Hand-over after my visit on Tuesday.

The customer moulds housings and small gears for appliance brands and now wants a whole product: a low, round robot vacuum cleaner for flats with hard floors and short rugs. Shop brands will sell it at the cheap end, so cost decides most arguments. Each brand wants its own look on top without new large tools. Plan for 100,000 a year.

What it must do:
- Pass under furniture with 80 mm clear. The body may be 310 mm across, which is also the most their moulds take. Soft sweeping parts may stick out.
- Weigh no more than 1.5 kg empty.
- Drive at about 0.2 m/s and clean for an hour on a charge. The rating plate reads 7.4 V, 18 W.
- Pull 2,000 Pa with the inlet sealed, and hold 0.4 litre or 0.2 kg of dust.
- Sweep right up to the skirting board, and wipe with a damp cloth in the same pass.
- Cross a square 5 mm floor strip and a bevelled 10 mm threshold, cloth fitted.
- Notice anything 15 mm or higher that it runs into, and stop at stairs.
- Live with hair and fine dust.

It must work with their existing dock, infrared remote and 5 V, 2 A adapter with a 3.5 x 1.35 mm barrel plug. The dock's two sprung pins are 62 mm apart and touch the underside 44 mm behind the front edge. Its infrared beacon is 43 mm above the floor. Allow 5 mm of parking error.

The user empties the dust and changes the filter without tools, and changes the battery with a screwdriver. IEC 60335-2-2 applies.

Assembly is by hand, with short training and high turnover. Anything that can go in the wrong way round will, and a swapped plug must not burn anything.

The designer's answer:

**What the floor asks of the machine**

1. **Load cases.** At the mass limit with full dust the robot weighs 1.7 kg, or 16.7 N. I allow a rug drag of 0.3 of that: 5 N, or 2.5 N a wheel. On a 62 mm wheel that is 2.5 × 0.031 = 0.078 N·m. The other hard cases are the threshold, where the belly may carry weight, and hair at every shaft.

**Fitting a bin under an 80 mm sofa**

2. **Height.** The belly is 9 mm up and its floor 2 mm thick. The bin stands from 13 to 65 mm, its cover plate ends at 67.5 and the lid at 70.5. The raised rim and touch tab reach 72 mm. A laser turret would add about 20 mm and miss the 80 mm limit, so the robot steers by a gyro and wheel encoders.

3. **Plan.** The bin takes the middle, the battery and main board the front, the fan the rear. Drive wheels stand 212 mm apart, with a caster in front. The wheel motors lie behind the bin. On the wheel axle, even in a 310 mm body, motor and encoder would reach to 53 mm from the centre. A bin of the same length would shrink from 146 to about 106 mm wide and lose some 160 ml.

4. **No roller brush.** It would need a third brush motor and gear train, and hair winds round it. Two side brushes and a plain suction mouth suit the price. Deep carpet cleaning is given up.

**Keeping the wheels on the ground**

5. **Drive.** Each wheel has a 370-size brushed motor and four spur stages: (40/12)³ × 36/12 = 111:1. At 90 % a stage, 2 mN·m becomes 2 × 111 × 0.9⁴ = 0.146 N·m, against 0.078 needed. A worm at about 40 % would give 0.089, too close. At 63 rpm the wheel runs at 0.2 m/s. The output shaft turns in plain bushes, and the welded acetal case keeps hair and coarse dust from the gears.

6. **Suspension.** The gear case is the arm and swings about the motor's axis, 53.4 mm behind the wheel axle. The motor lead is soldered 15 mm from that axis, so it moves only about 4 mm when the arm swings by 15°. A tension spring of 0.55 mm wire pulls with 6 N on a 24 mm lever: 6 × 24 / 53.4 = 2.7 N at the tyre. As the wheel drops 14 mm the spring relaxes but its lever grows, so about 2.5 N remains. A harder spring would grip better on thresholds, but lift the body when it reverses on a rug.

**Sweeping, lifting and holding dust**

7. **Side brushes.** They turn inward at 120 rpm and reach 149 mm from the centre line; the body's side is at 139. A 300-size motor through 44:1 gives 0.6 × 44.4 × 0.9³ = 19 mN·m, or 0.28 N at the tuft's tip. Pinions and the first two cluster gears are the same as in the wheel drives.

8. **Air path.** The mouth is 75 × 8 mm, 5.5 mm above the floor, so a 5 mm strip passes beneath it. At 4 litres a second the air rises at about 7 m/s. It passes a chimney with a film flap, then the bin, a pleated filter and the fan. The 60 mm impeller at 19,000 rpm has a tip speed of 60 m/s. I estimate ½ × 1.2 × 60² = 2,160 Pa sealed. A 40 mm impeller would need 28,500 rpm for the same. The brushless motor gives 6 mN·m; I estimate a need of 5.5 at this flow and up to 6.5 at others, so its warming is to be tested.

9. **Wiping.** A plate with a hand-wetted cloth floats on two sprung pegs at the rear. It can rise 6 mm, more than the 5 mm strip.

**Feeling furniture and seeing stairs**

10. **Bumper.** It moves 4 mm and turns two sprung paddles, whose flags open optical gates on the main board. Its skirt ends 13.5 mm above the floor; below that the belly ramps up onto thresholds.

11. **Drop sensors.** One looks down ahead of the caster and one ahead of each wheel. Emitter and receiver sit in separate black wells, so light cannot leak across inside the robot; below their panes the wells open into one recess.

**Power, plugs and faces for several brands**

12. **Supply.** Two 18650 cells give 7.4 × 2.6 = 19.2 Wh. Barrel socket and dock contacts feed one step-up charger. A fuse and a rocker switch lie in the battery's positive line.

13. **Leads.** Plugs of one series and pin count share a pin-out, so a swap burns nothing. Swapped wheel leads show up when it first drives; swapped drop sensor leads do not, so each sensor must be tried in turn. Wheel and fan leads run over the wheel hoods, switch and socket leads outside the left one.

14. **Top.** Lid, front panel and touch tab are separate mouldings. A brand changes panel and tab with small tools, has the lid coloured or printed, and leaves the shell's tool alone.

**How it is made**

- Shells, lid, bumper, bin, hoods and wheels: injection-moulded ABS. At this volume the tools pay, and the customer has the presses. Main walls are 2 mm with 1° of draft. Where mould halves slide onto each other the faces lean 3.2°.
- Gear cases, clusters, paddles and caster fork: moulded acetal. Pinions, output gears and caster roller: PA6.
- Fan scroll in PP-GF30 and impeller in PA6-GF30, beside the warm motor; the impeller is balanced.
- Tyres: TPE moulded over the wheels. Windows: polycarbonate that passes infrared.
- Gaskets, felt and cloth: die-cut. Dock contacts and magnet keepers: stamped. Caster stem: cold-headed. Springs: coiled stainless wire.
- Bought: motors, battery, switch, socket, filter, tufts, magnets, gear pins, screws.

**How it goes together**

1. Build wheel arms, brush drives, fan, caster, bumper and side panel on the bench.
2. Fit drop windows and sensors, dock contacts, caster and nozzle to the chassis.
3. Lay in the wheel arms, screw on their hoods, hook on the springs.
4. Screw down brush drives, fan and main board; add bumper, paddles and side panel; plug in.
5. Plug in the touch lead, lower the finished top and drive six screws from below.
6. Fit battery, door, brushes and mop from below, then bin and lid from above.

For service, the lid lifts off its magnets, the bin lifts out, its cover unsnaps and the filter cartridge pulls free. Bin and filter each fit one way round. Two screws open the battery door, and the plug is reached through a pocket beside the pack.

**Check against the brief**

- Height 80 mm: met going forward, 72. Reversing on a rug it is not shown yet, and to be tested: I estimate 4.8 N of weight on each wheel, and a drag of 2.5 N then takes off 2.5 × 31 / 53.4 = 1.5 N. The 3.3 N left holds the body down against 2.7 + 0.3 = 3.0 N of spring and arm. With a 9.1 N spring these would push with 4.4 N, and the body would tip up about the caster: by up to 14 mm at the wheels and about 26 at the rear rim, to 98. A rug that drags with more than (4.8 - 3.0) × 53.4 / 31 = 3.1 N a wheel still does this, so the controller must keep each wheel's torque in reverse below 3.1 × 0.031 = 0.096 N·m. The soft springs cost grip on thresholds.
- Body 310 mm, and the mould limit: met, about 280.
- Mass 1.5 kg: met on an estimate of 1.35.
- Speed 0.2 m/s: met. The motor's rated 8,200 rpm would give 0.24 m/s, and the controller holds it at 0.2.
- One hour at 18 W: to be tested. 19.2 / 18 = 1.07 h. With all motors at rated load they would draw 21 W, and it would last 55 minutes at most. That misses the hour, so the controller reads the battery's current and slows the fan to keep the whole robot within 18 W, at some loss of suction on rugs.
- 2,000 Pa: to be tested; the estimate leaves little margin.
- Dust, 0.4 litre: met, about 0.48 after chimney, filter and finger wells. That space takes the 0.2 kg.
- Skirting: to be tested. The tufts reach 10 mm past the body's side, but no sensor measures the distance to a wall, so the robot must find it by touch and keep within those 10 mm.
- Damp wiping: provided for; the result is to be tested.
- 5 mm strip and 10 mm threshold: to be tested, with the bin full; as drawn, the threshold is likely to be missed. Where the belly carries the weight, spring and arm press each wheel down with only about 3 N. Pulling forward lifts the arm and takes off more: at a friction of 0.6 a wheel pulls 1.3 N, which costs 1.3 × 31 / 53.4 = 0.8 N and leaves 2.2. Both wheels then pull 2.6 N, while 16.7 - 4.4 = 12.3 N rests on belly, mop and caster. Sliding at a friction of 0.3, that drags with up to 3.7 N, and the robot can stick. Rollers under the belly or a higher belly must be worked out before release. A narrow threshold on a slippery floor with the mop fitted is the weakest case.
- Obstacles from 15 mm: met ahead for square edges, at 13.5, with only 1.5 mm to spare; rounded ones are to be tested. Low objects in the outer 4 mm or so of each side can slip past the skirt. Glancing blows at the bumper's ends are to be tested, and the bumper feels no knock when it reverses. The gyro is therefore a chip that also measures acceleration, to notice these knocks; whether it tells them from floor strips is to be tested.
- Stairs: to be tested. The front sensor is 30 mm ahead of the caster's contact, or 0.15 s. Just after reversing the caster points forward and only 14 mm remain, or 0.07 s at full speed. From 1° off the line of travel the caster needs about 75 mm to swing round, so for the first 100 mm forward the robot creeps at 0.1 m/s, which gives 14 / 100 = 0.14 s. Very dark floors return a weak signal, and nothing looks down at the rear, so it may only back over ground it has just crossed.
- Hair and dust: gears enclosed, but the wheel shafts' bushes have 0.2 mm of play and no seal against fine dust. A felt washer there is to be worked out; life to be tested.
- Dock, remote and adapter: pin spacing, position, 5 mm of error and the adapter's plug met, as the 12 x 14 mm pads sit 62 apart and 44 behind the front edge, with 6 and 7 mm round their middles; beacon and remote range to be tested.
- Bin, filter and battery access: met, the first two by hand, the battery with two screws.
- Assembly: swapped like plugs burn nothing; bin and filter are keyed. The left and right wheel cases, hoods and paddles look much alike, so mix-ups there are to be tested. The brush drives differ only in the poles of their leads and, if swapped, sweep outward: they need marks.
- Own look for each brand: met with two small tools, for parts of about 195 x 63 and 47 x 64 mm, and a coloured or printed lid. A new lid shape is missed, as it needs a tool for a part 249 x 201 mm. Will a coloured or printed lid do for every brand?
- IEC 60335-2-2: to be tested.
- Cost: not costed; parts, tools and handwork must be priced first.

Trade-offs I accept: the fan motor is screwed on without rubber, which is cheap but carries noise. The shell's rim reaches 2.7 mm in places and may show slight sink.

**Stairs, rugs, thresholds and knocks before release**

The creep after reversing, the torque limit in reverse, the fan's limit and the sensing of knocks are the controller's work and have no shape in the model that follows. Their tests, those of the wheel springs on rugs and thresholds, and the belly's change for thresholds hold up its release, the test at stairs first, as a falling robot can hit someone; the lid's shape stays open until the customer answers.

design.py (build123d, millimetres) builds the pieces and their assembly, and ends with product, the parts list, where each made piece names the folder of its shop programs. Its other words: bodies: what moves as one, the first standing still; joins: how the copies of a body hold; joints: a tree, each at 0 in the pose drawn; stops: copies that meet at the end of a range; couples: gears, screws, belts and cables; followers: pushed along until they touch; rolls: how it runs on the floor; springs: their two ends; cables: drawn only; order: each copy with the way it comes from, and how far; show: about six seconds of the product at work; along: threaded on before the wire is fixed; limbs: a latch, tab or flap that bends as part of its piece; yearly: how many are made in a year; spec: the ratings, loads, sizes and flows of such a product; drives: what moves each axis; tools: tool points with their payload. Part 1 of 3:

FILE: design.py
"""Slim round sweeping robot. X is its right, Y forward, Z up; the origin is on the floor under its centre."""

import math

from build123d import *


# Moulding
WALL, THIN, DRAFT, SLIGHT = 2, 1.6, 1, 0.6  # the slight draft is for tall bosses, ribs and the shafts' ends
LEAN, SLIGHT_LEAN = math.tan(math.radians(DRAFT)), math.tan(math.radians(SLIGHT))
SHUT_OFF = 3.2  # lean of the edges at which the mould's halves slide onto each other
SHELL_COVE, COVE, RIB_COVE = WALL / 2, 0.8, 0.5  # radii of inside corners: between full walls, between thin ones, and at the roots of ribs
GATE_FLAT = 0.5  # an edge that fits into another piece is set back so far at its gate, to clear the vestige
SIDES = (-1, 1)  # left, right
SHELL_SCREW, SHELL_PILOT, SHELL_HOLE, SHELL_BOSS = (3, 10), 2.4, 3.3, 6.4
UNIT_SCREW, UNIT_PILOT, UNIT_HOLE, UNIT_BOSS = (2.6, 8), 2.1, 2.9, 5.4
SMALL_SCREW, SMALL_PILOT, SMALL_HOLE, SMALL_BOSS = (2.2, 6.5), 1.8, 2.5, 4.8

# Outside
RADIUS, HEIGHT = 140, 72
SEAM, SHOULDER, DECK, TOP = 26, 68, 68.5, 70.5  # heights: shell on chassis, top of the wall, under the lid, top of the lid
WALL_R, CREST_R, RING_R, DISC_R = 138.6, 131, 129.6, 125  # wall at the shoulder, crest of the rim, flat ring, top disc
GAP = 0.6  # round the lid
STEP_Y, BUMPER_Y, LID_Y = 20.5, 26, 77  # where the rim ends, the bumper begins and the lid meets the front panel
LEDGE_R, LEDGE_Z, LIP_R = 129.2, 67.5, 130.3  # sunk channel behind the bumper's lip
TAB_Y, TAB_R, TAB_BORDER, TAB_SEAT = 85, 23.5, 5, 69.7
DOT_Y, DOT_D = 102, 4
NOTCH_W, NOTCH_DEEP = 27, 4.6
PANEL_ANGLE, PANEL_W, PANEL_TOP, PANEL_FRAME = -169.3, 32, 59, 2
PANEL_R, PANEL_T, SOCKET_Z, SWITCH_Z = 137, 1.2, 50, 36
SOCKET_GRIP = 2.8  # the panel under the socket's nut
VENT_W, VENT_H, VENT_R, VENT_Z = 48, 15, 7, 48
EYE_W, EYE_H, EYE_Z = 44, 12, 43  # window for the docking receivers
FRONT_FOOT = 30.2  # lower edge of the wall behind the bumper
CEILING = DECK - WALL

# Chassis and shell fastening
BELLY, FLOOR, BELLY_R, NOSE_R, NOSE_Z = 9, 11, 124.5, 131.4, 13.5  # the belly ramps up to the nose, and the bumper feels all that is higher
RAMP = (NOSE_Z - BELLY) / (NOSE_R - BELLY_R)
SHELL_SCREWS, SHELL_JOINT = [(s * x, y) for s in SIDES for x, y in ((65, 102.5), (123, 6), (58, -106))], 50
MAGNETS, MAGNET_D, MAGNET_T, KEEPER_D, KEEPER_T, KEEPER_Z = [(s * x, y) for s in SIDES for x, y in ((66, 52), (62, -90))], 6, 2, 8, 1, 65.5
PANEL_SCREWS, PANEL_FOOT = [(s * 76, 88) for s in SIDES], 62.6
TAB_SCREWS, TOUCH_Z, TOUCH_SIZE, TOUCH_Y, TOUCH_OPENING = [(s * 14, 97) for s in SIDES], 61, (38, 38), 93, (16, 32)
TOUCH_PAD_Y, TOUCH_PAD, TOUCH_LEADS, LAMP_Y = 87, 10, 77, 2.7  # the lamp stands so far ahead of the dot

# Bumper
STROKE, BUFFERS, STRIP_R, STRIP_Z, STRIP_T = 4, (30, 60), 132, 26.2, 2
GUIDE, GUIDE_D, PUSHER, PUSHER_TOP = (45, 112), 4, (36.5, 102), 50
SKIRT_R, END_TAB = NOSE_R + STROKE + 0.2, (120.5, 36)
PADDLE, PADDLE_Z, PADDLE_T, PADDLE_PIN, PADDLE_TAIL, FLAG_X = (56, 94), 46.5, 2.4, 3.5, 8, 24
PADDLE_ANCHOR, PADDLE_SPRING_D, PEG_D = (64, 66), 4, 2.4
FLAG_L, FLAG_LAP = 7, 1.2  # the flag hangs 2.6 below the beam of its gate, and opens it after 2 degrees

# Gears: a 12-tooth pinion drives 12:40 clusters to an output gear
MODULE, LAST_MODULE, SHIFT, BACKLASH = 0.5, 0.6, 0.3, 0.06
PINION_TEETH, CLUSTER_TEETH, AXLE_TEETH, BRUSH_TEETH = 12, 40, 36, 48
CENTRES = MODULE * (PINION_TEETH + CLUSTER_TEETH) / 2
LEVELS = ((2.3, 4.3), (4.7, 6.7), (7.1, 9.6), (10, 14))  # each stage's wheel, from the motor's face
OVERHANG, END_PLAY, PIN_D, PIN_PLAY, PLAY = 0.3, 0.15, 2, 0.15, 0.2
CASE_R, CASE_WALL, WHEEL_CASE_H, BRUSH_CASE_H = 14.5, 1.5, 14.5, 11
WELD_DEEP, WELD_BITE = 1.2, 0.2  # shear joint of the covers' ultrasonic welds: its depth, and its interference a side
MOTOR_D, MOTOR_BOSS, MOTOR_SHAFT, MOTOR_SCREWS, MOTOR_TABS = 24.4, 6, 2, 8.5, 8  # the face of the 300 and 370 motors
WHEEL_MOTOR_L, BRUSH_MOTOR_L, FAN_MOTOR_L, FAN_MOTOR_D = 30.8, 12.3, 20, 28

# Wheels and suspension
TRACK, AXLE_Y, TYRE_D, TYRE_W, RIM_D, TREADS = 212, -15, 62, 14, 54, 20
AXLE_Z = TYRE_D / 2
ARM = 3 * CENTRES + LAST_MODULE * (PINION_TEETH + AXLE_TEETH) / 2
PIVOT_Y = AXLE_Y - ARM
CASE_X, COLLAR_D, TRUNNION_D, JOURNAL_D, AXLE_FLATS, DROP = 81, 28, 8, 8, 6, 15
BUSH_END, AXLE_END = 19.5, 26.5  # from the motor's face
ARM_PLAY = 0.45  # at the trunnion's shoulder: the arm swings free between the hood's leaning walls
WELL_X, WELL_R, HOOD_TOP = (79.9, 98.3, 97.7, 114.6), 33, 48.3  # arm's bay, wheel's bay
HOOD_SCREWS = ((89, 5.4), (103.2, -58), (89, -89.8))
LUG_W, LUG_T, LUG_EYE, LUG_BACK = 6, 2.8, 24, 11  # the eye stands behind the pivot, so its lever grows as the wheel drops
SPRING_POST_Y, SPRING_POST_D, WHEEL_SPRING_D = -3, 4, 5.5
ENCODER_T, ENCODER_GAP, FINS, FIN_R, FIN_L = 1, 1.3, 8, 8.5, 6  # the fins reach 1.9 past the beam of their gate

# Side brushes
BRUSH, BRUSH_R, HUB_R, TUFTS, BRUSH_POSE = (80, 81), 69, 13, 6, (107, 45)  # two like brushes whose tufts reach down to the floor
TUFT_D, TUFT_Z, TUFT_ROOT, TUFT_DIP, TUFT_SPREAD = 2.4, 10.8, 6.5, 22, 2.6  # set at this dip, the tufts are bent up 15 by the floor
BRUSH_ARM = 2 * CENTRES + MODULE * (PINION_TEETH + BRUSH_TEETH) / 2
BRUSH_SLANT, RECESS_D, RECESS_Z, BRUSH_JOURNAL, SQUARE, SQUARE_Z, HUB_Z = 72, 30, 14, 7, 5, (8.5, 12.7), (6, 7.2, 10.6)
BRUSH_CASE_TOP = RECESS_Z + WALL + THIN + BRUSH_CASE_H
BRUSH_EARS = ((-18, 0), (20, 18), (20, -18))  # from the motor

# Caster
CASTER_Y, TRAIL, ROLLER_D, ROLLER_W, AXLE_PIN = 103, 8, 16, 10, (3, 16)
CASTER_WELL_D, FORK_Z, FORK_TOP, STEM_D, STEM_TOP = 34, 17, 21, 4, 32
THRUST_D, CLIP_Z = 6, STEM_TOP + 0.5  # the stem and its thrust face are greased

# Air path
MOUTH, MOUTH_Y, MOUTH_Z = (75, 8), 25, 5.5  # 4 litres a second rise through it at 7 m/s
NOZZLE_SCREWS, NOZZLE_BOSS_Z = [(s * 83, 21) for s in SIDES], 18
SCRAPER_L, SCRAPER_Y = 96, 15
BIN, BIN_Y, BIN_R, BIN_Z, BIN_TOP, BIN_WALL, CHIMNEY_TOP = (146, 86), -4, 10, 13, 65, 1.5, 34
BIN_WELL, BIN_COVER_Z, BIN_KEY, BIN_BEAD = (151.8, 86.4), 66, (-45, 2.6, 53), 0.7  # key rib: x, height, lower end
LATCH_W, LATCH_Z, LATCH_BITE, STRAP_W, STRAP_T = 10, 48, 0.75, 26, 1.8
FILTER, FILTER_Y, FILTER_FLANGE = (76, 50, 11.5), -39, (3, 1.5)
FILTER_HOOK_X, FILTER_HOOK_W, FILTER_BITE = 26.25, 10, 0.6
DUCT, DUCT_Y, DUCT_FLANGE, INLET_D = (42, 8), -49, 3, 28
FAN_Y, SCROLL_Z, SCROLL_TOP, SPIRAL, IMPELLER_D, BLADES = -91, 43, 53, (33, 42), 60, 7
BLADE_R, BLADE_ANGLES, BLADE_EXIT = 13, (27, 22), 4  # where the blades begin, their angles there and at the rim, and their height at the rim
FAN_SCREWS, MOTOR_SINK = ((31, 34.5), (-31, 28), (-33, -24), (43, -23)), 2  # from the fan's axis
COOLING_R, COOLING_D, COOLING_ANGLES = 9.5, 3.5, (30, 150, 210, 330)  # the impeller's back draws air through the motor
FOAM, INLET_FOAM = 3, 2  # all gaskets are soft polyurethane foam, 8 kPa at a third squeezed

# Electrics
PACK, BAY, BAY_Y, DOOR_SCREWS = (69, 37, 18.8), (70, 37.8, 20.6), 63, [(s * 41.5, 57.3) for s in SIDES]  # two 18650 cells
BOARD_T, BOARD_Z, BOARD_SCREWS = 1.6, 36, [(s * x, y) for s in SIDES for x, y in ((45.5, 50.5), (25, 112))]
BOARD_HALF, BOARD_BACK, BOARD_FRONT, TONGUE = 50, 45, 96, (30.5, 121)
PLUG_POCKET, PAD, DOOR_CUP = (27, 22), (50, 12, 2.5), (8.2, 2.4)
RECEIVER_X, RECEIVER_Y, HOLDER_FRONT, HOLDER_PEGS, HOLDER_PEG_D = 4.5, 115.5, 131.5, [(s * 11, 118) for s in SIDES], 2  # the docking receivers and their holder
PLUGS = {  # sockets on the main board, the battery's under it: x, y, turn, ways
    "left wheel": (-33, 49.5, 0, 5), "left brush": (-21, 49.5, 0, 2), "touch": (-7, 49.5, 0, 5), "fan": (9, 49.5, 0, 4), "right brush": (21, 49.5, 0, 2), "right wheel": (33, 49.5, 0, 5),
    "left drop": (-45.5, 60, 90, 3), "socket": (-45.5, 71.5, 90, 2), "switch": (-44.5, 81.5, 90, 2),
    "right drop": (45.5, 60, 90, 3), "battery": (43, 74.2, 90, 3), "dock": (45.5, 84, 270, 2), "front drop": (-13, 106, 0, 3),
}
PLUG_SERIES = {name: "PH" for name in PLUGS} | {"battery": "VH", "switch": "VH", "fan": "XH", "socket": "XH", "dock": "XH", "touch": "ZH"}  # like plugs have like pins
PLUG_SIZES = {"ZH": (1.5, 4.5), "PH": (2, 6), "XH": (2.5, 7), "VH": (3.96, 10)}  # pitch and height of the JST sockets
DROP_SENSORS, DROP_HOLDER, DROP_Z, DROP_SCREW = ((0, 125.2, 0), (-116, 34.5, 90), (116, 34.5, 90)), (14.6, 9.4), 18, 11
DROP_WELLS, DROP_WELL_D, DROP_APERTURE, DROP_LEDGE = [(s * 3.2, 0) for s in SIDES], 5, 3.6, 14.5  # one for the emitter, one for the receiver
DROP_RECESS, DROP_ROOF = (11.8, 6.4, 2.5), DROP_LEDGE - 1.4  # under their panes the two wells open into one recess
DROP_TOE = 1  # each chip stands so far outside its pane's middle: the two beams lean together, and cross from the belly down
CONTACTS, CONTACT, CONTACT_T, CONTACT_TAB = [(s * 31, 97) for s in SIDES], (12, 14), 0.5, 4
SWITCH_RIM, SWITCH_CUT, SWITCH_DEPTH, SWITCH_TABS, SWITCH_TAB_L, SWITCH_TILT = (15, 10.5, 1.5), (13.5, 8.5), 10.5, (0, 5), 6, 11  # rocker switch 15 x 10.5
SOCKET_FLANGE, SOCKET_NECK, SOCKET_FLATS, SOCKET_L, SOCKET_TAGS, SOCKET_TAG_L = 10.2, 8, 7.3, 12, (0, -2.6), 4  # for the 3.5 x 1.35 barrel plug

# Mop: it floats on two sprung pegs, in a recess of the belly
MOP_HALF, MOP_FRONT, MOP_R, MOP_Z, MOP_TOP, MOP_NOSE = 73, -62, 122, 3, 7, (9, 1.2)
MOP_LIFT, MOP_DROOP = 6, 1.5
MOP_Y, MOP_PEG_X, MOP_PEG_D, MOP_PEG_TOP, MOP_SPRING_D = -90, 56, 8.2, 21, 5
MOP_HOOK_X, MOP_HOOK_W, MOP_HOOK_T, MOP_BITE = 28, 8.4, 1.2, 0.7
MOP_PEGS, MOP_ROOF, MOP_SOCKET_TOP = [(s * MOP_PEG_X, MOP_Y) for s in SIDES], MOP_TOP + MOP_LIFT, MOP_PEG_TOP + MOP_LIFT + 1


def polar(radius, degrees, centre=(0, 0)):
    return centre[0] + radius * math.cos(math.radians(degrees)), centre[1] + radius * math.sin(math.radians(degrees))


# Outlines
def rect(width, depth, radius=0, at=(0, 0)):
    with BuildSketch() as sketch:
        with Locations(at):
            RectangleRounded(width, depth, radius) if radius else Rectangle(width, depth)
    return sketch.face()


def span(x0, x1, y0, y1, radius=0):
    return rect(abs(x1 - x0), abs(y1 - y0), radius, ((x0 + x1) / 2, (y0 + y1) / 2))


def disc(diameter, at=(0, 0)):
    with BuildSketch() as sketch:
        with Locations(at):
            Circle(diameter / 2)
    return sketch.face()


def slot(a, b, width):
    with BuildSketch() as sketch:
        SlotCenterPoint(((a[0] + b[0]) / 2, (a[1] + b[1]) / 2), b, width)
    return sketch.face()


def polygon(points, radius=0):
    """A third number in a point is the radius of that corner."""
    with BuildSketch() as sketch:
        Polygon(*[point[:2] for point in points], align=None)
        for x, y, corner in [point for point in points if len(point) == 3]:
            fillet(sketch.vertices().sort_by_distance((x, y, 0))[0], corner)
        if radius:
            fillet(sketch.vertices(), radius)
    return sketch.face()


def blend(*outlines, less=(), within=None, radius=0):
    """Several outlines as one, less others and clipped by one."""
    with BuildSketch() as sketch:
        add(list(outlines))
        if less:
            add(list(less), mode=Mode.SUBTRACT)
        if within:
            add(within, mode=Mode.INTERSECT)
        if radius:
            fillet(sketch.vertices(), radius)
    return sketch.face()


def grown(outline, by):
    return Face(outline.outer_wire().offset_2d(by))


# Bodies, to add to a piece or take from it
def prism(outline, z0, z1, draft=DRAFT, on=Plane.XY):
    """The outline drawn from z0 to z1; it narrows by the draft on its way."""
    outline = outline if outline.normal_at().Z > 0 else -outline
    with BuildPart() as body:
        extrude(outline, abs(z1 - z0), taper=draft)
    solid = body.solid() if z1 > z0 else body.solid().mirror(Plane.XY)
    return on.location * Pos(0, 0, z0) * solid


def plate(outline, z0, z1, on=Plane.XY):
    return prism(outline, z0, z1, 0, on)


def post(at, diameter, root, tip):
    """A round boss or core pin, with its diameter at the tip; a tall one has the slight draft."""
    draft = DRAFT if abs(tip - root) < 14 else SLIGHT
    return prism(disc(diameter + 2 * abs(tip - root) * math.tan(math.radians(draft)), at), root, tip, draft)


def pin(at, diameter, z0, z1):
    return plate(disc(diameter, at), z0, z1)


def turned(profile, at=(0, 0)):
    """A profile of (radius, height) turned about the upright through a point."""
    with BuildPart() as body:
        revolve(Plane.XZ * polygon(profile), Axis.Z)
    return Pos(*at) * body.solid()


def pilot(at, diameter, mouth, end, lean=0):
    """A cored hole with a lead-in at its mouth; a deep one narrows."""
    r, way = diameter / 2, math.copysign(0.3, end - mouth)
    return turned([(0, mouth), (r + 0.3, mouth), (r, mouth + way), (r - abs(end - mouth) * lean, end), (0, end)], at)


def rib(a, b, root, tip, thick=1.1):
    return prism(slot(a, b, thick + 2 * abs(tip - root) * SLIGHT_LEAN), root, tip, SLIGHT)


def edges_at(part, z):
    """The edges that lie at one height."""
    return part.edges().filter_by(lambda edge: all(abs((edge @ k).Z - z) < 0.001 for k in (0, 0.3, 1)))


def eased(body, z, radius=COVE):
    """Rounded at that end, it cores out a room without sharp corners."""
    return body.fillet(radius, edges_at(body, z))


def rooted(body, z, radius=COVE):
    """A wall, boss or rib with a fillet round its root, which lies at that height."""
    floor = plate(rect(4 * RADIUS, 4 * RADIUS), z, z + (1 if body.center().Z < z else -1))
    both = body + floor
    return both.fillet(radius, edges_at(both, z).filter_by(lambda edge: edge.length < 4 * RADIUS - 1)) - floor


def behind(y, root, tip):
    """All that lies behind y, with a drafted face."""
    return prism(span(-2 * RADIUS, 2 * RADIUS, -2 * RADIUS, y), root, tip)


# Upper shell, lid, front panel and tab
REAR = Plane((0, 0, VENT_Z), (1, 0, 0), (0, -1, 0))  # z points out of the rear wall
FRONT = Plane((0, 0, EYE_Z), (-1, 0, 0), (0, 1, 0))  # z points out of the bumper
SIDE = Plane((0, 0, 0), polar(1, PANEL_ANGLE + 90), polar(1, PANEL_ANGLE))  # z points out of the side panel, y up
SIDE_PLAN = Plane((0, 0, 0), SIDE.x_dir, (0, 0, 1))  # x along the side panel, -y outward


def wall_r(top_r, z):
    return top_r + (SHOULDER - z) * LEAN


def wall_cone(top_r):
    return turned([(0, 0), (wall_r(top_r, 0), 0), (wall_r(top_r, 90), 90), (0, 90)])


def tab_outline(radius):
    return slot((0, TAB_Y), (0, RADIUS + TAB_R), 2 * radius)


def bin_well():
    return prism(rect(*BIN_WELL, BIN_R + 1, (0, BIN_Y)), DECK, BIN_Z + 1)


def key_way(more=0):
    """For the bin's key rib: turned round, the bin stops 15 short of its seat."""
    x, high, _ = BIN_KEY
    return rect(8 + 2 * more, 2 * (high + 0.5 + more), 1.5 + more, (x, BIN_Y + BIN_WELL[1] / 2))


def vent_opening():
    return prism(rect(VENT_W + 0.8, VENT_H + 0.8, VENT_R + 0.4), RADIUS + 20, RADIUS - 9, on=REAR)


def panel_notches():
    """The side panel's opening and its frame, which run out at the shell's lower edge."""
    return [
        prism(span(-PANEL_W / 2 + PANEL_FRAME - 0.5, PANEL_W / 2 - PANEL_FRAME + 0.5, -RADIUS - 2, -RADIUS + 7), SEAM, PANEL_TOP - PANEL_FRAME, on=SIDE_PLAN),
        prism(span(-PANEL_W / 2 - 0.5, PANEL_W / 2 + 0.5, -RADIUS - 3, -WALL_R + 0.5), SEAM, PANEL_TOP, on=SIDE_PLAN),
    ]


def eye_notch():
    """For the docking receivers' view"""
    return prism(span(-EYE_W / 2 - 1, EYE_W / 2 + 1, DISC_R - 2, CREST_R + 1), SEAM, EYE_Z + EYE_H / 2, SHUT_OFF)


def duct_notch():
    """In the bin's well, for the fan's duct"""
    return prism(span(-DUCT[0] / 2 - 8, DUCT[0] / 2 + 8, DUCT_Y - 4, DUCT_Y + 5.5), BIN_Z + 1, CEILING - 0.2, SHUT_OFF)


def make_upper_shell():
    foot, inside = wall_r(WALL_R, SEAM), WALL_R - WALL
    with BuildPart() as shell:
        add(turned([(0, SEAM), (foot, SEAM), (WALL_R, SHOULDER), (CREST_R + 0.4, HEIGHT), (RING_R + 0.8, HEIGHT), (RING_R, TOP), (DISC_R + 0.4, TOP), (DISC_R + 0.3, DECK), (0, DECK)]))
        add(behind(STEP_Y + 0.8, SEAM, HEIGHT), mode=Mode.INTERSECT)
        add(turned([(0, FRONT_FOOT), (wall_r(LEDGE_R, FRONT_FOOT), FRONT_FOOT), (LEDGE_R, LEDGE_Z), (DISC_R - 0.2, LEDGE_Z), (DISC_R - 0.3, DECK), (0, DECK)]))
        rear_room = turned([(0, SEAM), (foot - WALL, SEAM), (inside, CEILING + 0.5, SHELL_COVE), (CREST_R + 0.4, TOP - 0.4, SHELL_COVE), (RING_R + 0.8, DECK + 0.1), (DISC_R + 2.2, DECK, SHELL_COVE), (DISC_R + 1.8, CEILING), (0, CEILING)])
        add(rear_room & behind(STEP_Y + 0.8 - WALL, SEAM, HEIGHT), mode=Mode.SUBTRACT)
        front_r = LEDGE_R - 1.8
        add(turned([(0, SEAM), (wall_r(front_r, SEAM), SEAM), (front_r, LEDGE_Z - 1.8, SHELL_COVE), (DISC_R - 1.5, LEDGE_Z - 1.8), (DISC_R - 2.3, CEILING), (0, CEILING)]), mode=Mode.SUBTRACT)
        corners = [(s * math.sqrt(r**2 - y**2), y, EYE_Z) for s in SIDES for r, y in ((inside, STEP_Y - WALL), (LEDGE_R, STEP_Y))]
        fillet([shell.edges().sort_by_distance(at)[0] for at in corners], COVE)  # where the rear wall steps in behind the bumper's ends
        # finger notch: a round dished scoop in the ring behind the lid, with a pad under it
        scoop_r = ((NOTCH_W / 2) ** 2 + NOTCH_DEEP**2) / (2 * NOTCH_DEEP)
        scoop_at = (0, -DISC_R - NOTCH_DEEP + scoop_r)
        scoop = turned([(0, DECK - 1), (scoop_r - 2.4, DECK - 1), (scoop_r - 0.9, DECK + 0.2), (scoop_r, TOP), (scoop_r + 0.1, HEIGHT), (0, HEIGHT)], scoop_at)
        add(prism(disc(2 * scoop_r + 2, scoop_at), DECK + 0.5, CEILING - 0.8, 30) - pin((0, 0), 2 * DISC_R + 1, CEILING, HEIGHT) - pin((0, 0), 2 * DISC_R - 12, SEAM, HEIGHT))
        add(scoop - post((0, 0), 2 * DISC_R - 6, SEAM, HEIGHT), mode=Mode.SUBTRACT)
        # well for the bin
        add(rooted(prism(grown(rect(*BIN_WELL, BIN_R + 1, (0, BIN_Y)), THIN - WALL * LEAN), CEILING, BIN_Z + 1), CEILING, SHELL_COVE))
        add(prism(key_way(THIN), DECK, BIN_KEY[2] - 1 - THIN))
        add([bin_well(), prism(key_way(), DECK, BIN_KEY[2] - 1)], mode=Mode.SUBTRACT)
        # bosses and cups under the deck
        add([rooted(post(at, SHELL_BOSS, CEILING, SHELL_JOINT), CEILING) & prism(disc(2 * (DISC_R + 1.8)), CEILING, SEAM) for at in SHELL_SCREWS])
        add([rooted(post((s * PADDLE[0], PADDLE[1]), PADDLE_PIN + 3, CEILING, PADDLE_Z + 6.3), CEILING) for s in SIDES])
        add([rooted(post(at, KEEPER_D + 4.6, CEILING, KEEPER_Z - THIN), CEILING) for at in MAGNETS])
        add([rooted(post(at, SMALL_BOSS + 3.4, CEILING, PANEL_FOOT - THIN), CEILING) for at in PANEL_SCREWS])
        add([rooted(post(at, SMALL_BOSS + 3.2, CEILING, TOUCH_Z), CEILING) for at in TAB_SCREWS])
        ribs = [((30, BIN_Y + BIN_WELL[1] / 2 + 1.2), (30, DISC_R - 7)), ((BIN_WELL[0] / 2 + 1.2, 24), (DISC_R - 8, 24)), ((50, BIN_Y - BIN_WELL[1] / 2 - 1.2), (50, -DISC_R + 18))]
        add([rooted(rib((s * a[0], a[1]), (s * b[0], b[1]), CEILING, CEILING - 4), CEILING, RIB_COVE) for s in SIDES for a, b in ribs])
        add([pilot(at, SHELL_PILOT + 0.1, SHELL_JOINT, CEILING, SLIGHT_LEAN) for at in SHELL_SCREWS], mode=Mode.SUBTRACT)
        add([post((s * PADDLE[0], PADDLE[1]), PADDLE_PIN + 0.2, PADDLE_Z + 6.3, CEILING) for s in SIDES], mode=Mode.SUBTRACT)
        add([post(at, KEEPER_D + 1.4, DECK, KEEPER_Z) for at in MAGNETS], mode=Mode.SUBTRACT)
        add([post(at, SMALL_BOSS + 0.4, DECK, PANEL_FOOT) for at in PANEL_SCREWS], mode=Mode.SUBTRACT)
        add([pin(at, SMALL_HOLE, PANEL_FOOT - THIN, PANEL_FOOT) for at in PANEL_SCREWS], mode=Mode.SUBTRACT)
        add([post(at, SMALL_BOSS + 0.4, DECK, TOUCH_Z) for at in TAB_SCREWS], mode=Mode.SUBTRACT)
        add(plate(rect(*TOUCH_OPENING, 3, (0, TOUCH_Y + 1)), CEILING, DECK), mode=Mode.SUBTRACT)
        add([*panel_notches(), eye_notch(), duct_notch()], mode=Mode.SUBTRACT)
        add(vent_opening(), mode=Mode.SUBTRACT)
    return shell.part


def make_lid():
    outline = blend(disc(2 * DISC_R - GAP), less=[span(-RADIUS, RADIUS, LID_Y - GAP / 2, RADIUS), tab_outline(TAB_R + GAP)], radius=0.6)
    with BuildPart() as lid:
        extrude(Pos(0, 0, DECK) * outline, TOP - DECK)
        chamfer(lid.edges().group_by(Axis.Z)[-1], 0.3)
        add([post(at, MAGNET_D + 2.8, DECK, DECK - MAGNET_T + 0.1) for at in MAGNETS])
        add([pin(at, MAGNET_D + 0.1, DECK, DECK - MAGNET_T) for at in MAGNETS], mode=Mode.SUBTRACT)
    return lid.part


def make_front_panel():
    outline = blend(span(-RADIUS, RADIUS, LID_Y + GAP / 2, RADIUS), tab_outline(TAB_R - 0.2), within=disc(2 * DISC_R), radius=0.6)
    with BuildPart() as panel:
        extrude(Pos(0, 0, DECK) * outline, TOP - DECK)
        chamfer(panel.edges().group_by(Axis.Z)[-1], 0.3)
        add(plate(tab_outline(TAB_R + 0.1), TAB_SEAT, TOP), mode=Mode.SUBTRACT)
        add([post(at, SMALL_BOSS, DECK, PANEL_FOOT) for at in PANEL_SCREWS])
        add([pilot(at, SMALL_PILOT, PANEL_FOOT, DECK + 0.4) for at in PANEL_SCREWS], mode=Mode.SUBTRACT)
        add([pin(at, SMALL_BOSS + 0.7, DECK, TOP) for at in TAB_SCREWS], mode=Mode.SUBTRACT)
        add(plate(rect(*TOUCH_OPENING, 3, (0, TOUCH_Y + 1)), DECK, TOP), mode=Mode.SUBTRACT)
    return panel.part


def make_button_tab():
    with BuildPart() as tab:
        add(plate(tab_outline(TAB_R), TAB_SEAT, TOP))
        add(prism(tab_outline(TAB_R), TOP, HEIGHT, 50))
        add(prism(tab_outline(TAB_R - TAB_BORDER + 1), HEIGHT, HEIGHT - 0.7, 55), mode=Mode.SUBTRACT)
        add(turned([(0, TAB_SEAT), (DISC_R, TAB_SEAT), (DISC_R, TOP), (DISC_R - 1.2, HEIGHT), (0, HEIGHT)]), mode=Mode.INTERSECT)
        add([post(at, SMALL_BOSS, TAB_SEAT, TOUCH_Z) for at in TAB_SCREWS])
        add([pilot(at, SMALL_PILOT + 0.05, TOUCH_Z, TAB_SEAT, SLIGHT_LEAN) for at in TAB_SCREWS], mode=Mode.SUBTRACT)
        add(pin((0, DOT_Y), DOT_D, TAB_SEAT, HEIGHT), mode=Mode.SUBTRACT)
    return tab.part


def make_dot_window():
    r = DOT_D / 2
    with BuildPart() as window:
        add(turned([(0, -1), (r + 1.4, -1), (r + 1.4, 0), (r - 0.05, 0), (r - 0.05, 1.5), (r - 0.3, 1.8), (0, 1.8)]))
        foot = TOUCH_Z + 1.3 - TAB_SEAT  # a light pipe reaches down to the lamp
        pipe = polygon([(0.5, -1), (LAMP_Y - 0.6, foot), (LAMP_Y + 0.4, foot), (LAMP_Y + 0.5, -1)])
        add(plate(pipe, -2, 2, Plane.YZ) & prism(rect(1.8, 10), -1, foot, SLIGHT))
    return window.part


def make_exhaust_grille():
    face, back = WALL_R - 0.15, WALL_R - WALL - 0.05
    with BuildPart() as grille:
        add(prism(rect(VENT_W, VENT_H, VENT_R), RADIUS - 9, RADIUS, on=REAR) & wall_cone(face))
        add(prism(rect(VENT_W + 5, VENT_H + 5, VENT_R + 2.5), RADIUS - 9, RADIUS, on=REAR) & wall_cone(back))  # flange
        add(wall_cone(back - 1.1), mode=Mode.SUBTRACT)
        add([prism(slot((-x, z), (x, z), 2.8), RADIUS - 9, RADIUS, on=REAR) for x, z in ((18, -4.2), (20.5, 0), (18, 4.2))], mode=Mode.SUBTRACT)
    return grille.part


def make_side_panel():
    half, back = PANEL_W / 2 - PANEL_FRAME - 0.3, PANEL_R - SOCKET_GRIP + PANEL_T
    with BuildPart() as panel:
        add(plate(span(-PANEL_W / 2 - 2, PANEL_W / 2 + 2, SEAM, PANEL_TOP + 2, 1), back - PANEL_T, back))  # flange
        add(prism(span(-half, half, SEAM, PANEL_TOP - PANEL_FRAME - 0.2, 1), back, PANEL_R))
        add(prism(span(-half, half, SEAM, SEAM + PANEL_FRAME), PANEL_R - 0.5, PANEL_R + 1.2))  # sill
        add(prism(span(-half + 1.5, half - 1.5, SEAM + PANEL_FRAME, PANEL_TOP - PANEL_FRAME - 1.2, 1), back - PANEL_T, PANEL_R - PANEL_T), mode=Mode.SUBTRACT)
        add(plate(rect(*SWITCH_CUT, at=(0, SWITCH_Z)), back, PANEL_R), mode=Mode.SUBTRACT)
        add(prism(disc(13, (0, SOCKET_Z)), PANEL_R - PANEL_T, PANEL_R - SOCKET_GRIP))  # the nut stands clear for its spanner
        add(plate(blend(disc(SOCKET_NECK + 0.2, (0, SOCKET_Z)), within=rect(12, SOCKET_FLATS + 0.2, at=(0, SOCKET_Z))), PANEL_R - SOCKET_GRIP, PANEL_R), mode=Mode.SUBTRACT)
    return panel.part


# Bumper
def eye_opening():
    return prism(rect(EYE_W + 0.8, EYE_H + 0.8, 4.4), RADIUS + 20, RADIUS - 6, on=FRONT)


def between_bumper_ends():
    """The inside edges of the two ends lean toward each other"""
    half = math.sqrt((wall_r(RADIUS, STRIP_Z) - WALL) ** 2 - BUMPER_Y**2)
    return prism(span(-half, half, BUMPER_Y - 6, RADIUS), STRIP_Z, SHOULDER - 0.5, SHUT_OFF)


def make_bumper():
    foot = wall_r(RADIUS, STRIP_Z)
    section = [(foot, STRIP_Z), (RADIUS, SHOULDER), (CREST_R + 0.6, HEIGHT), (LIP_R + 0.4, HEIGHT), (LIP_R + 0.05, HEIGHT - 0.4), (LIP_R, SHOULDER), (LIP_R + 1.4, SHOULDER), (LIP_R + 1.5, TOP - 0.8, RIB_COVE), (RADIUS - WALL, CEILING + 0.2, SHELL_COVE), (foot - WALL, STRIP_Z + STRIP_T), (foot - 1.1, STRIP_Z + STRIP_T), (foot - 1.1, STRIP_Z)]
    with BuildPart() as bumper:
        revolve(Plane.XZ * polygon(section), Axis.Z, 180)
        add(behind(BUMPER_Y, HEIGHT, STRIP_Z), mode=Mode.SUBTRACT)
        hollow = turned([(0, STRIP_Z + STRIP_T), (foot - 1, STRIP_Z + STRIP_T), (RADIUS - 1, SHOULDER - 0.5), (LIP_R + 1, HEIGHT - 1), (0, HEIGHT - 1)])
        ends = behind(BUMPER_Y + 1.2, HEIGHT, STRIP_Z) - behind(BUMPER_Y, HEIGHT, STRIP_Z) - between_bumper_ends()
        add((hollow & ends) - pin((0, 0), 2 * RADIUS, SHOULDER - 0.5, HEIGHT))  # a narrow flange inside each end
        room = hollow - Pos(0, STROKE) * wall_cone(LEDGE_R)
        add([room & prism(span(s * x - 0.95, s * x + 0.95, GUIDE[1] - 10, RADIUS + 2), HEIGHT, STRIP_Z, SLIGHT) for s in SIDES for x in BUFFERS])  # they take a knock to the shell
        add(eye_opening(), mode=Mode.SUBTRACT)
    return bumper.part


def make_front_window():
    face, back = RADIUS - 0.1, RADIUS - WALL - 0.07
    with BuildPart() as window:
        add(prism(rect(EYE_W, EYE_H, 4), RADIUS - 7, RADIUS + 1, on=FRONT) & wall_cone(face))
        add(prism(rect(EYE_W + 5, EYE_H + 5, 6.5), RADIUS - 7, RADIUS + 1, on=FRONT) & wall_cone(back))
        add(wall_cone(back - 1.1), mode=Mode.SUBTRACT)
    return window.part


def make_bumper_strip():
    top, edge = STRIP_Z + STRIP_T, wall_r(RADIUS, STRIP_Z) - 1.15
    skirt = [(SKIRT_R, STRIP_Z, RIB_COVE), (SKIRT_R + 0.2, NOSE_Z), (SKIRT_R + 1, NOSE_Z), (SKIRT_R + 1.5, NOSE_Z + 0.5), (SKIRT_R + 1.7, STRIP_Z, COVE)]
    with BuildPart() as strip:
        revolve(Plane.XZ * polygon([(STRIP_R, top), (STRIP_R, STRIP_Z + 0.8), (STRIP_R + 1.4, STRIP_Z), *skirt, (edge, STRIP_Z), (edge, top)]), Axis.Z, 180)
        add(behind(BUMPER_Y, top, NOSE_Z), mode=Mode.SUBTRACT)
        add(plate(span(-RADIUS, RADIUS, edge - GATE_FLAT, edge + 1), STRIP_Z, top), mode=Mode.SUBTRACT)
        with BuildSketch(Plane.XY.offset(STRIP_Z)):
            for s in SIDES:  # tongues, flared into the band, and end tabs that ride on the chassis's rim
                tongue = [(PUSHER[0] - 3.5, PUSHER[1]), (GUIDE[0] + 7, PUSHER[1]), (GUIDE[0] + 8, GUIDE[1]), (GUIDE[0] + 24, GUIDE[1] + 3), (GUIDE[0] + 24, RADIUS), (PUSHER[0] - 12, RADIUS), (PUSHER[0] - 12, STRIP_R - 1), (PUSHER[0] - 3.5, STRIP_R - 9)]
                add(polygon([(s * x, y) for x, y in tongue[::s]], 2))
                add(span(s * END_TAB[0], s * RADIUS, END_TAB[1] - 5, END_TAB[1] + 5, 2))
            Circle(SKIRT_R + 1, mode=Mode.INTERSECT)
            add([slot((s * GUIDE[0], GUIDE[1] + 0.15), (s * GUIDE[0], GUIDE[1] + STROKE + 0.4), GUIDE_D + 0.4) for s in SIDES], mode=Mode.SUBTRACT)
        extrude(amount=STRIP_T)
        for s in SIDES:  # pushers for the paddles
            x, y = s * PUSHER[0], PUSHER[1]
            add(prism(rect(6, 2.2, 0.5, (x, y + 1.1)), top, PUSHER_TOP, SLIGHT))
            add(rib((x, y + 1.5), (x, y + 7), top, PUSHER_TOP - 2))
            runners = [((s * (END_TAB[0] + 1), END_TAB[1]), (s * (END_TAB[0] + 9), END_TAB[1])), ((s * (GUIDE[0] + 5), GUIDE[1] + 3), (s * (GUIDE[0] + 5), GUIDE[1] + 14))]
            add([rib(a, b, top, FRONT_FOOT - 0.3, 1.4) for a, b in runners])  # always under the shell's foot, they keep the bumper from tipping
    return strip.part


PUSHER_FACE = PUSHER[1] + (PADDLE_Z - STRIP_Z - STRIP_T) * SLIGHT_LEAN


def make_paddle(side):
    nose, flag = (side * (PUSHER[0] - PADDLE[0]), PUSHER_FACE - PADDLE[1] - 1.5), side * (FLAG_X - PADDLE[0])
    tail = (side * PADDLE_TAIL, 0)
    with BuildPart() as paddle:
        with BuildSketch():
            add([slot((flag + side * 3, 0), tail, 4), slot((nose[0], 0), nose, 3), disc(PADDLE_PIN + 4), rect(4, 4, at=(flag + side * 1.4, 0))])
        extrude(amount=PADDLE_T)
        add(post((0, 0), PADDLE_PIN + 3.4, PADDLE_T, 6))
        add(post(tail, PEG_D, PADDLE_T, PADDLE_T + 6))
        add(prism(span(flag - 0.6, flag + 0.6, -2, FLAG_LAP), 0, -FLAG_L, SLIGHT))
        add(pilot((0, 0), PADDLE_PIN + PLAY, 0, 6), mode=Mode.SUBTRACT)
    return paddle.part


def make_left_paddle():
    return make_paddle(-1)


def make_right_paddle():
    return make_paddle(1)


def gear(teeth, module, shift, phase=0):
    """Involute outline, 20 degrees; phase 0 has a tooth on +x, phase 0.5 a gap."""
    pressure, pitch = math.radians(20), module * teeth / 2
    base, root, tip = pitch * math.cos(pressure), pitch + module * (shift - 1.25), pitch + module * (shift + (0.95 if shift > 0 else 1))
    involute = lambda angle: math.tan(angle) - angle
    thick = module * (math.pi / 2 + 2 * shift * math.tan(pressure)) - BACKLASH / 2
    half = lambda r: math.degrees(thick / (2 * pitch) + involute(pressure) - involute(math.acos(min(base / r, 1))))
    start = max(base, root)
    radii = (start, (start + tip) / 2, tip) if start - root > 0.15 else (root, (root + tip) / 2, tip)
    edges = []
    for k in range(teeth):
        at, following = (k + phase) * 360 / teeth, (k + 1 + phase) * 360 / teeth
        rise, fall = [polar(r, at - half(r)) for r in radii], [polar(r, at + half(r)) for r in radii[::-1]]
        gap = [fall[-1], polar(root, at + half(root)), polar(root, following - half(root)), polar(radii[0], following - half(radii[0]))]
        edges += [Edge.make_three_point_arc(*rise), Edge.make_line(rise[-1], fall[0]), Edge.make_three_point_arc(*fall)]
        edges += [Edge.make_line(a, b) for a, b in zip(gap, gap[1:]) if math.dist(a, b) > 1e-6]
    return Face(Wire(edges))


def make_pinion():
    with BuildPart() as pinion:
        extrude(gear(PINION_TEETH, MODULE, SHIFT), LEVELS[0][1] - LEVELS[0][0] + 2 * OVERHANG, dir=(0, 0, 1))
        add(pilot((0, 0), MOTOR_SHAFT - 0.06, 0, 5), mode=Mode.SUBTRACT)
    return pinion.part


def cluster(wheel_width, length, module):
    with BuildPart() as gears:
        extrude(gear(CLUSTER_TEETH, MODULE, -SHIFT, 0.5), wheel_width, dir=(0, 0, 1))
        extrude(gear(PINION_TEETH, module, SHIFT), length, dir=(0, 0, 1))
        add(pilot((0, 0), PIN_D + PIN_PLAY, 0, length), mode=Mode.SUBTRACT)
    return gears.part


CLUSTER_L, LAST_CLUSTER_L = LEVELS[2][1] - LEVELS[1][0] + OVERHANG, LEVELS[3][1] - LEVELS[2][0] + OVERHANG - 0.1


def make_first_cluster_gear():
    return cluster(LEVELS[0][1] - LEVELS[0][0], CLUSTER_L, MODULE)


def make_second_cluster_gear():
    return cluster(LEVELS[1][1] - LEVELS[1][0], CLUSTER_L, MODULE)


def make_third_cluster_gear():
    return cluster(LEVELS[2][1] - LEVELS[2][0], LAST_CLUSTER_L, LAST_MODULE)


STUB_D, STUB_Z = 4, 4.6  # the output gears' inner journal, and how far its bush stands from the motor's face
STUB_END = 1.8  # the journal's end bears the gate's vestige, and stays 0.8 off the bush's floor


def make_axle_gear():
    low, high = LEVELS[3]
    with BuildPart() as axle:
        extrude(Pos(0, 0, low) * gear(AXLE_TEETH, LAST_MODULE, -SHIFT, 0.5), high - low, dir=(0, 0, 1))
        add(prism(disc(16.6), low, low + 2), mode=Mode.SUBTRACT)
        add(post((0, 0), 6, low + 2, STUB_Z + END_PLAY))
        add(pin((0, 0), STUB_D - PLAY, STUB_Z + END_PLAY, STUB_END))
        add(pin((0, 0), JOURNAL_D + 1.6, high, WHEEL_CASE_H - END_PLAY))
        add(prism(disc(JOURNAL_D - PLAY + 0.05), high, BUSH_END + 0.3))
        add(prism(blend(disc(JOURNAL_D - 0.5), within=rect(JOURNAL_D, AXLE_FLATS - 0.1)), BUSH_END + 0.3, AXLE_END, SLIGHT))
        add(pilot((0, 0), SHELL_PILOT + 0.1, AXLE_END, STUB_Z + 1.5, SLIGHT_LEAN), mode=Mode.SUBTRACT)
    return axle.part


def make_brush_gear():
    low, high = LEVELS[2]
    shoulder, end = BRUSH_CASE_TOP - SQUARE_Z[1], BRUSH_CASE_TOP - SQUARE_Z[0]
    with BuildPart() as shaft:
        extrude(Pos(0, 0, low) * gear(BRUSH_TEETH, MODULE, -SHIFT, 0.5), high - low, dir=(0, 0, 1))
        add(post((0, 0), 6, low, STUB_Z + END_PLAY))
        add(pin((0, 0), STUB_D - PLAY, STUB_Z + END_PLAY, STUB_END))
        add(pin((0, 0), BRUSH_JOURNAL + 2, high, BRUSH_CASE_H - END_PLAY))
        add(prism(disc(BRUSH_JOURNAL - PLAY + 0.05), high, shoulder))
        add(prism(rect(SQUARE - PLAY, SQUARE - PLAY, 0.7), shoulder, end, SLIGHT))
        chamfer(shaft.edges().group_by(Axis.Z)[-1], 0.3)
        add(pilot((0, 0), SMALL_PILOT + 0.1, end, STUB_Z + 2, SLIGHT_LEAN), mode=Mode.SUBTRACT)
    return shaft.part


MOTOR_HOLES = [(0, s * MOTOR_SCREWS) for s in SIDES]


def cluster_spans(count):
    return [((CENTRES * (k + 1), 0), LEVELS[k][0], LEVELS[k][0] + (CLUSTER_L if k < 2 else LAST_CLUSTER_L)) for k in range(count)]


def gear_case(length, height, clusters, parting):
    with BuildPart() as case:
        add(prism(slot((0, 0), (length, 0), 2 * CASE_R), parting, height - parting, SLIGHT))
        add(eased(prism(slot((0, 0), (length, 0), 2 * (CASE_R - CASE_WALL)), height, THIN, SLIGHT), THIN), mode=Mode.SUBTRACT)
        add([rooted(post(at, PIN_D + 2.2, THIN, low - END_PLAY), THIN, RIB_COVE) for at, low, _ in cluster_spans(clusters)])
        add(rooted(post((length, 0), STUB_D + 3, THIN, STUB_Z), THIN))
        add([pilot(at, PIN_D - 0.04, low - END_PLAY, 0) for at, low, _ in cluster_spans(clusters)], mode=Mode.SUBTRACT)
        add(pilot((length, 0), STUB_D, STUB_Z, 1), mode=Mode.SUBTRACT)
        add([pin((0, 0), MOTOR_BOSS + 0.1, 0, THIN), *[pin(at, 2.2, 0, THIN) for at in MOTOR_HOLES]], mode=Mode.SUBTRACT)
    return case.part


def gear_cover(length, height, clusters, journal, bush_end):
    with BuildPart() as cover:
        add(plate(slot((0, 0), (length, 0), 2 * CASE_R), height, height + THIN))
        # the tongue melts into the case's wall all round, until the cover stops on the rim and so sets the gears' end play
        tongue = slot((0, 0), (length, 0), 2 * (CASE_R - CASE_WALL + WELD_BITE))
        add([plate(tongue, height, height - WELD_DEEP + 0.4), prism(tongue, height - WELD_DEEP + 0.4, height - WELD_DEEP, 45)])
        add(prism(grown(tongue, -1.3), height - WELD_DEEP, height), mode=Mode.SUBTRACT)
        add([post(at, PIN_D + 2.2, height, high + END_PLAY) for at, _, high in cluster_spans(clusters)])
        add(post((length, 0), journal + 3, height + THIN, bush_end))
        add([pilot(at, PIN_D + 0.05, high + END_PLAY, height + THIN) for at, _, high in cluster_spans(clusters)], mode=Mode.SUBTRACT)
        add(pilot((length, 0), journal + 0.05, height, bush_end, LEAN), mode=Mode.SUBTRACT)
    return cover.part


def wheel_case(side):
    thrust = CASE_X - WELL_X[0] - 0.3
    eye = (-LUG_BACK, side * LUG_EYE)
    lug = blend(span(-LUG_BACK - LUG_W / 2, -LUG_BACK + LUG_W / 2, 0, eye[1]), disc(LUG_W, eye), span(-LUG_BACK, 0, 0, side * (CASE_R - 1.1)), less=[disc(2 * CASE_R - 2)])
    with BuildPart() as case:
        add(gear_case(ARM, WHEEL_CASE_H, 3, 0))
        add(pin((0, 0), COLLAR_D + 2.4, 0, -thrust))
        add(prism(disc(COLLAR_D - PLAY), 0, -thrust - 3))
        add(eased(prism(disc(MOTOR_D + 0.5), -thrust - 3, 0), 0), mode=Mode.SUBTRACT)
        add(plate(lug, 0, LUG_T))
        add(pin(eye, 2.4, 0, LUG_T), mode=Mode.SUBTRACT)
    return case.part


def make_left_wheel_case():
    return wheel_case(-1)


def make_right_wheel_case():
    return wheel_case(1)


def make_wheel_case_cover():
    outside, wall = WHEEL_CASE_H + THIN, WELL_X[1] - CASE_X
    with BuildPart() as cover:
        add(gear_cover(ARM, WHEEL_CASE_H, 3, JOURNAL_D, BUSH_END))
        add(pin((0, 0), TRUNNION_D + 2.4, outside, wall - ARM_PLAY))
        add(prism(disc(TRUNNION_D - PLAY), outside, wall + 2.8))
        add(post((0, 0), TRUNNION_D - 3.4, wall + 2.8, outside), mode=Mode.SUBTRACT)
    return cover.part

def make_brush_case():
    with BuildPart() as case:
        add(gear_case(BRUSH_ARM, BRUSH_CASE_H, 2, BRUSH_CASE_H))
        ears = [slot(at, (max(at[0], 0), 0), 7).cut(slot((0, 0), (BRUSH_ARM, 0), 2 * CASE_R - 2)).face() for at in BRUSH_EARS]
        add([plate(ear, BRUSH_CASE_H, BRUSH_CASE_H - THIN) for ear in ears])
        add([pin(at, UNIT_HOLE, BRUSH_CASE_H, BRUSH_CASE_H - THIN) for at in BRUSH_EARS], mode=Mode.SUBTRACT)
    return case.part


def make_brush_case_cover():
    return gear_cover(BRUSH_ARM, BRUSH_CASE_H, 2, BRUSH_JOURNAL, BRUSH_CASE_TOP - RECESS_Z)


def arm_plane(side):
    return Plane((side * CASE_X, PIVOT_Y, AXLE_Z), (0, 1, 0), (side, 0, 0))


def brush_plane(side):
    x, y = polar(BRUSH_ARM, -BRUSH_SLANT, BRUSH)
    return Plane((side * x, y, BRUSH_CASE_TOP), (side * (BRUSH[0] - x), BRUSH[1] - y, 0), (0, 0, -1))


def spot(plane, x, y, z=0):
    return tuple(plane.from_local_coords((x, y, z)))


# Wheels: z = 0 is the middle of the tyre
CROWN = 0.25
HUB_FOOT, HUB_FLOOR = CASE_X + BUSH_END + 0.3 - TRACK / 2, CASE_X + AXLE_END - TRACK / 2


def make_wheel():
    r, h = RIM_D / 2, TYRE_W / 2
    with BuildPart() as wheel:
        add(turned([(0, h), (r - CROWN, h), (r, 0), (r - CROWN, -h), (r - CROWN - 1.4, -h), (r - CROWN - 1.7, h - THIN), (0, h - THIN)]))
        add(post((0, 0), JOURNAL_D + 3, h - THIN, HUB_FOOT))
        add([rib(polar(5, a), polar(r - 1.4, a), h - THIN, HUB_FOOT + 2) for a in range(0, 360, 60)])
        fillet(wheel.edges().filter_by(lambda edge: abs(max((edge @ 0).Z, (edge @ 1).Z) - h + THIN) < 0.001), COVE)  # all corners between disc, rim, hub and ribs
        add(prism(blend(disc(JOURNAL_D - 0.4), within=rect(JOURNAL_D, AXLE_FLATS)), HUB_FOOT, HUB_FLOOR, SLIGHT), mode=Mode.SUBTRACT)
        add(post((0, 0), 7, h, HUB_FLOOR + THIN), mode=Mode.SUBTRACT)
        add(pin((0, 0), SHELL_HOLE, HUB_FLOOR, h), mode=Mode.SUBTRACT)
    return wheel.part


def make_tyre():
    r, rim, h = TYRE_D / 2, RIM_D / 2, TYRE_W / 2  # moulded over the crowned rim, so it runs at this size
    with BuildPart() as tyre:
        add(turned([(rim - CROWN, -h), (r - 1, -h), (r - 0.1, -h + 1), (r, 0), (r - 0.1, h - 1), (r - 1, h), (rim - CROWN, h), (rim, 0)]))
        for way, phase in ((1, 0.25), (-1, 0.75)):  # two staggered rows of grooves
            groove = prism(rect(4, 3.4, 0.5, (r + 0.4, 0)), way * h, 0)
            add([Rot(0, 0, (k + phase) * 360 / TREADS) * groove for k in range(TREADS)], mode=Mode.SUBTRACT)
    return tyre.part


ENCODER_Z = -WHEEL_MOTOR_L - ENCODER_GAP  # the encoder board's face toward the motor
CAP_Z, CAP_T = ENCODER_Z - ENCODER_T - 8.6, 1.2  # the encoder cap's inner face


def make_encoder_cap():
    with BuildPart() as cap:
        add(pin((0, 0), 2 * FIN_R + 1, 0, -CAP_T))
        add(post((0, 0), 4.6, 0, 4))
        ring = turned([(FIN_R - 0.45, 0), (FIN_R + 0.5, 0), (FIN_R + 0.43, FIN_L), (FIN_R - 0.38, FIN_L)])
        add([ring & prism(polygon([(0, 0), polar(12, (k - 0.25) * 360 / FINS), polar(12, (k + 0.25) * 360 / FINS)]), 0, FIN_L) for k in range(FINS)])
        add(pilot((0, 0), MOTOR_SHAFT - 0.06, 4, -CAP_T), mode=Mode.SUBTRACT)
    return cap.part


def well_outlines(side, more=0):
    """The arm's bay and the wheel's bay."""
    x = [side * (v + way * more) for v, way in zip(WELL_X, (-1, 1, -1, 1))]
    return [span(x[0], x[1], PIVOT_Y - CASE_R - 2 - more, AXLE_Y + CASE_R + 1 + more, 1.5 + more), span(x[2], x[3], AXLE_Y - WELL_R - more, AXLE_Y + WELL_R + more, 1.5 + more)]


def pivot_seats(side):
    """The two bores that chassis and hood form together."""
    wall = WELL_X[1] - CASE_X
    return [plate(disc(COLLAR_D), -4.3, 0, arm_plane(side)), plate(disc(TRUNNION_D), wall - 1, wall + 3.4, arm_plane(side))]


def hood_ears(side):
    middle = (WELL_X[0] + WELL_X[1]) / 2
    return [((side * x, y), (side * middle, y if x > WELL_X[1] else PIVOT_Y)) for x, y in HOOD_SCREWS]


LUG_X, LUG_Y = CASE_X + LUG_T / 2, PIVOT_Y - LUG_BACK


def wheel_hood(side):
    hump = lambda r: plate(disc(2 * r, (ARM, 0)), 0, 50, arm_plane(side))
    long = lambda x0, x1: prism(span(side * x0, side * x1, AXLE_Y - 40, AXLE_Y + 40), AXLE_Z, DECK)
    stop = (LUG_W / 2 - LUG_BACK) / math.cos(math.radians(DROP)) + (HOOD_TOP - AXLE_Z) * math.tan(math.radians(DROP))
    with BuildPart() as hood:
        add(prism(well_outlines(side, THIN)[0], AXLE_Z, HOOD_TOP))
        add(long(WELL_X[2] - THIN, WELL_X[3] + THIN) & hump(WELL_R + THIN))
        fillet(hood.edges(Select.NEW).filter_by(lambda edge: edge.center().Z > AXLE_Z + 1), SHELL_COVE)
        add([plate(slot(a, b, 7), AXLE_Z, AXLE_Z + WALL) for a, b in hood_ears(side)])
        add(rooted(post((side * LUG_X, SPRING_POST_Y), SPRING_POST_D, HOOD_TOP, CEILING - 0.3), HOOD_TOP))
        add(rooted(rib((side * LUG_X, SPRING_POST_Y), (side * LUG_X, SPRING_POST_Y - 45), HOOD_TOP, HOOD_TOP + 3.4), HOOD_TOP, RIB_COVE))
        add([rooted(rib((side * LUG_X, SPRING_POST_Y), (side * (LUG_X + dx), SPRING_POST_Y + 3.3), HOOD_TOP, AXLE_Z + LUG_EYE - 0.6), HOOD_TOP, RIB_COVE) for dx in (0, 3.3)])  # they brace the post, and the spring's eye rests on them
        add([post((side * (LUG_X + 5.2), y), 2.6, HOOD_TOP, HOOD_TOP + 13) for y in (PIVOT_Y + 12, AXLE_Y + 6)])  # the leads are tied to these, clear of the spring
        add(eased(prism(well_outlines(side)[0], AXLE_Z, HOOD_TOP - THIN), HOOD_TOP - THIN), mode=Mode.SUBTRACT)
        bay = long(WELL_X[2], WELL_X[3]) & hump(WELL_R)
        add(bay.fillet(COVE, bay.edges().filter_by(GeomType.LINE, reverse=True)), mode=Mode.SUBTRACT)
        add(plate(span(side * (WELL_X[1] - 7), side * (WELL_X[1] - 1.4), AXLE_Y - 4, AXLE_Y - 1.5), HOOD_TOP - THIN, AXLE_Z + CASE_R))  # upper stop
        add(plate(span(side * (LUG_X - 2), side * (LUG_X + 2), LUG_Y - LUG_W / 2 - 0.5, PIVOT_Y + stop), HOOD_TOP - THIN - COVE, HOOD_TOP), mode=Mode.SUBTRACT)  # its front end is the lower stop
        add(pivot_seats(side), mode=Mode.SUBTRACT)
        add([pin(a, SHELL_HOLE, AXLE_Z, AXLE_Z + WALL) for a, _ in hood_ears(side)], mode=Mode.SUBTRACT)
    return hood.part


def make_left_wheel_hood():
    return wheel_hood(-1)


def make_right_wheel_hood():
    return wheel_hood(1)


# Side brushes
def tuft_plane(k):
    x, y = polar(1, k * 360 / TUFTS)
    dip = math.radians(TUFT_DIP)
    return Plane((x * TUFT_ROOT, y * TUFT_ROOT, TUFT_Z), (-y, x, 0), (x * math.cos(dip), y * math.cos(dip), -math.sin(dip)))


def tuft_height(radius):
    """Of a tuft's middle: straight in the hub, then the curve of a beam that the floor bends up until its end lies flat."""
    lean, lying, neck = math.tan(math.radians(TUFT_DIP)), 1.3, HUB_R + 0.3
    if radius <= neck:
        return TUFT_Z - (radius - TUFT_ROOT) * lean
    rise = tuft_height(neck) - lying
    return lying + rise * max(1 - (radius - neck) * lean / (3 * rise), 0) ** 3


def brush_hub_blank():
    foot, floor, brim = HUB_Z
    lean, top = math.tan(math.radians(TUFT_DIP)), RECESS_Z - 1.6
    rim = lambda z: HUB_R + (z - tuft_height(HUB_R)) * lean  # square to the tufts
    with BuildPart() as hub:
        add(turned([(0, foot), (HUB_R - 2.6, foot), (rim(foot + 1), foot + 1), (rim(brim), brim), (HUB_R - 4, top), (0, top)]))
        ribs = [prism(slot((0, 0), polar(HUB_R, k * 360 / TUFTS), 4), floor, top) for k in range(TUFTS)]
        add(turned([(5.2, floor), (rim(floor) - 1.6, floor), (rim(top) - 1.6, top), (5.1, top)]).cut(*ribs), mode=Mode.SUBTRACT)
        add(post((0, 0), 9.4, top, SQUARE_Z[1]))
        add(prism(rect(SQUARE, SQUARE, 0.6), *SQUARE_Z[::-1], SLIGHT), mode=Mode.SUBTRACT)
        add([post((0, 0), SMALL_BOSS, foot, SQUARE_Z[0] - 1.2), pin((0, 0), SMALL_HOLE, foot, SQUARE_Z[0])], mode=Mode.SUBTRACT)  # for its screw
    return hub.part


def make_brush_hub():
    with BuildPart() as hub:
        add(brush_hub_blank())
        add([plate(disc(TUFT_D), 0, HUB_R, tuft_plane(k)) for k in range(TUFTS)], mode=Mode.SUBTRACT)
    return hub.part


def make_tuft():
    steps = 6
    with BuildPart() as tuft:
        add(plate(disc(TUFT_D + 0.1), 0, HUB_R - TUFT_ROOT + 1.4, tuft_plane(0)))
        for lane in (-1, 0, 1):  # the filaments fan out in three strands
            for k in range(steps + 1):
                radius = HUB_R + (BRUSH_R - HUB_R) * k / steps
                with BuildSketch(Plane.YZ.offset(radius)):
                    with Locations((lane * (0.45 + (TUFT_SPREAD - 0.25) * k / steps), tuft_height(radius))):
                        Circle(0.65 + 0.6 * k / steps + 0.08 * (lane == 0))
            loft(ruled=True)
    return tuft.part


def make_felt_washer():
    with BuildPart() as washer:
        extrude(blend(disc(14), less=[disc(BRUSH_JOURNAL)]), 1.5)
    return washer.part


# Caster: the swivel axis is z, and the roller trails toward -y
ROLLER_AXIS = Plane((0, -TRAIL, ROLLER_D / 2), (0, 1, 0), (1, 0, 0))


def fork_bore():
    return plate(disc(AXLE_PIN[0] - 0.05), -CASTER_WELL_D / 3, CASTER_WELL_D, ROLLER_AXIS)
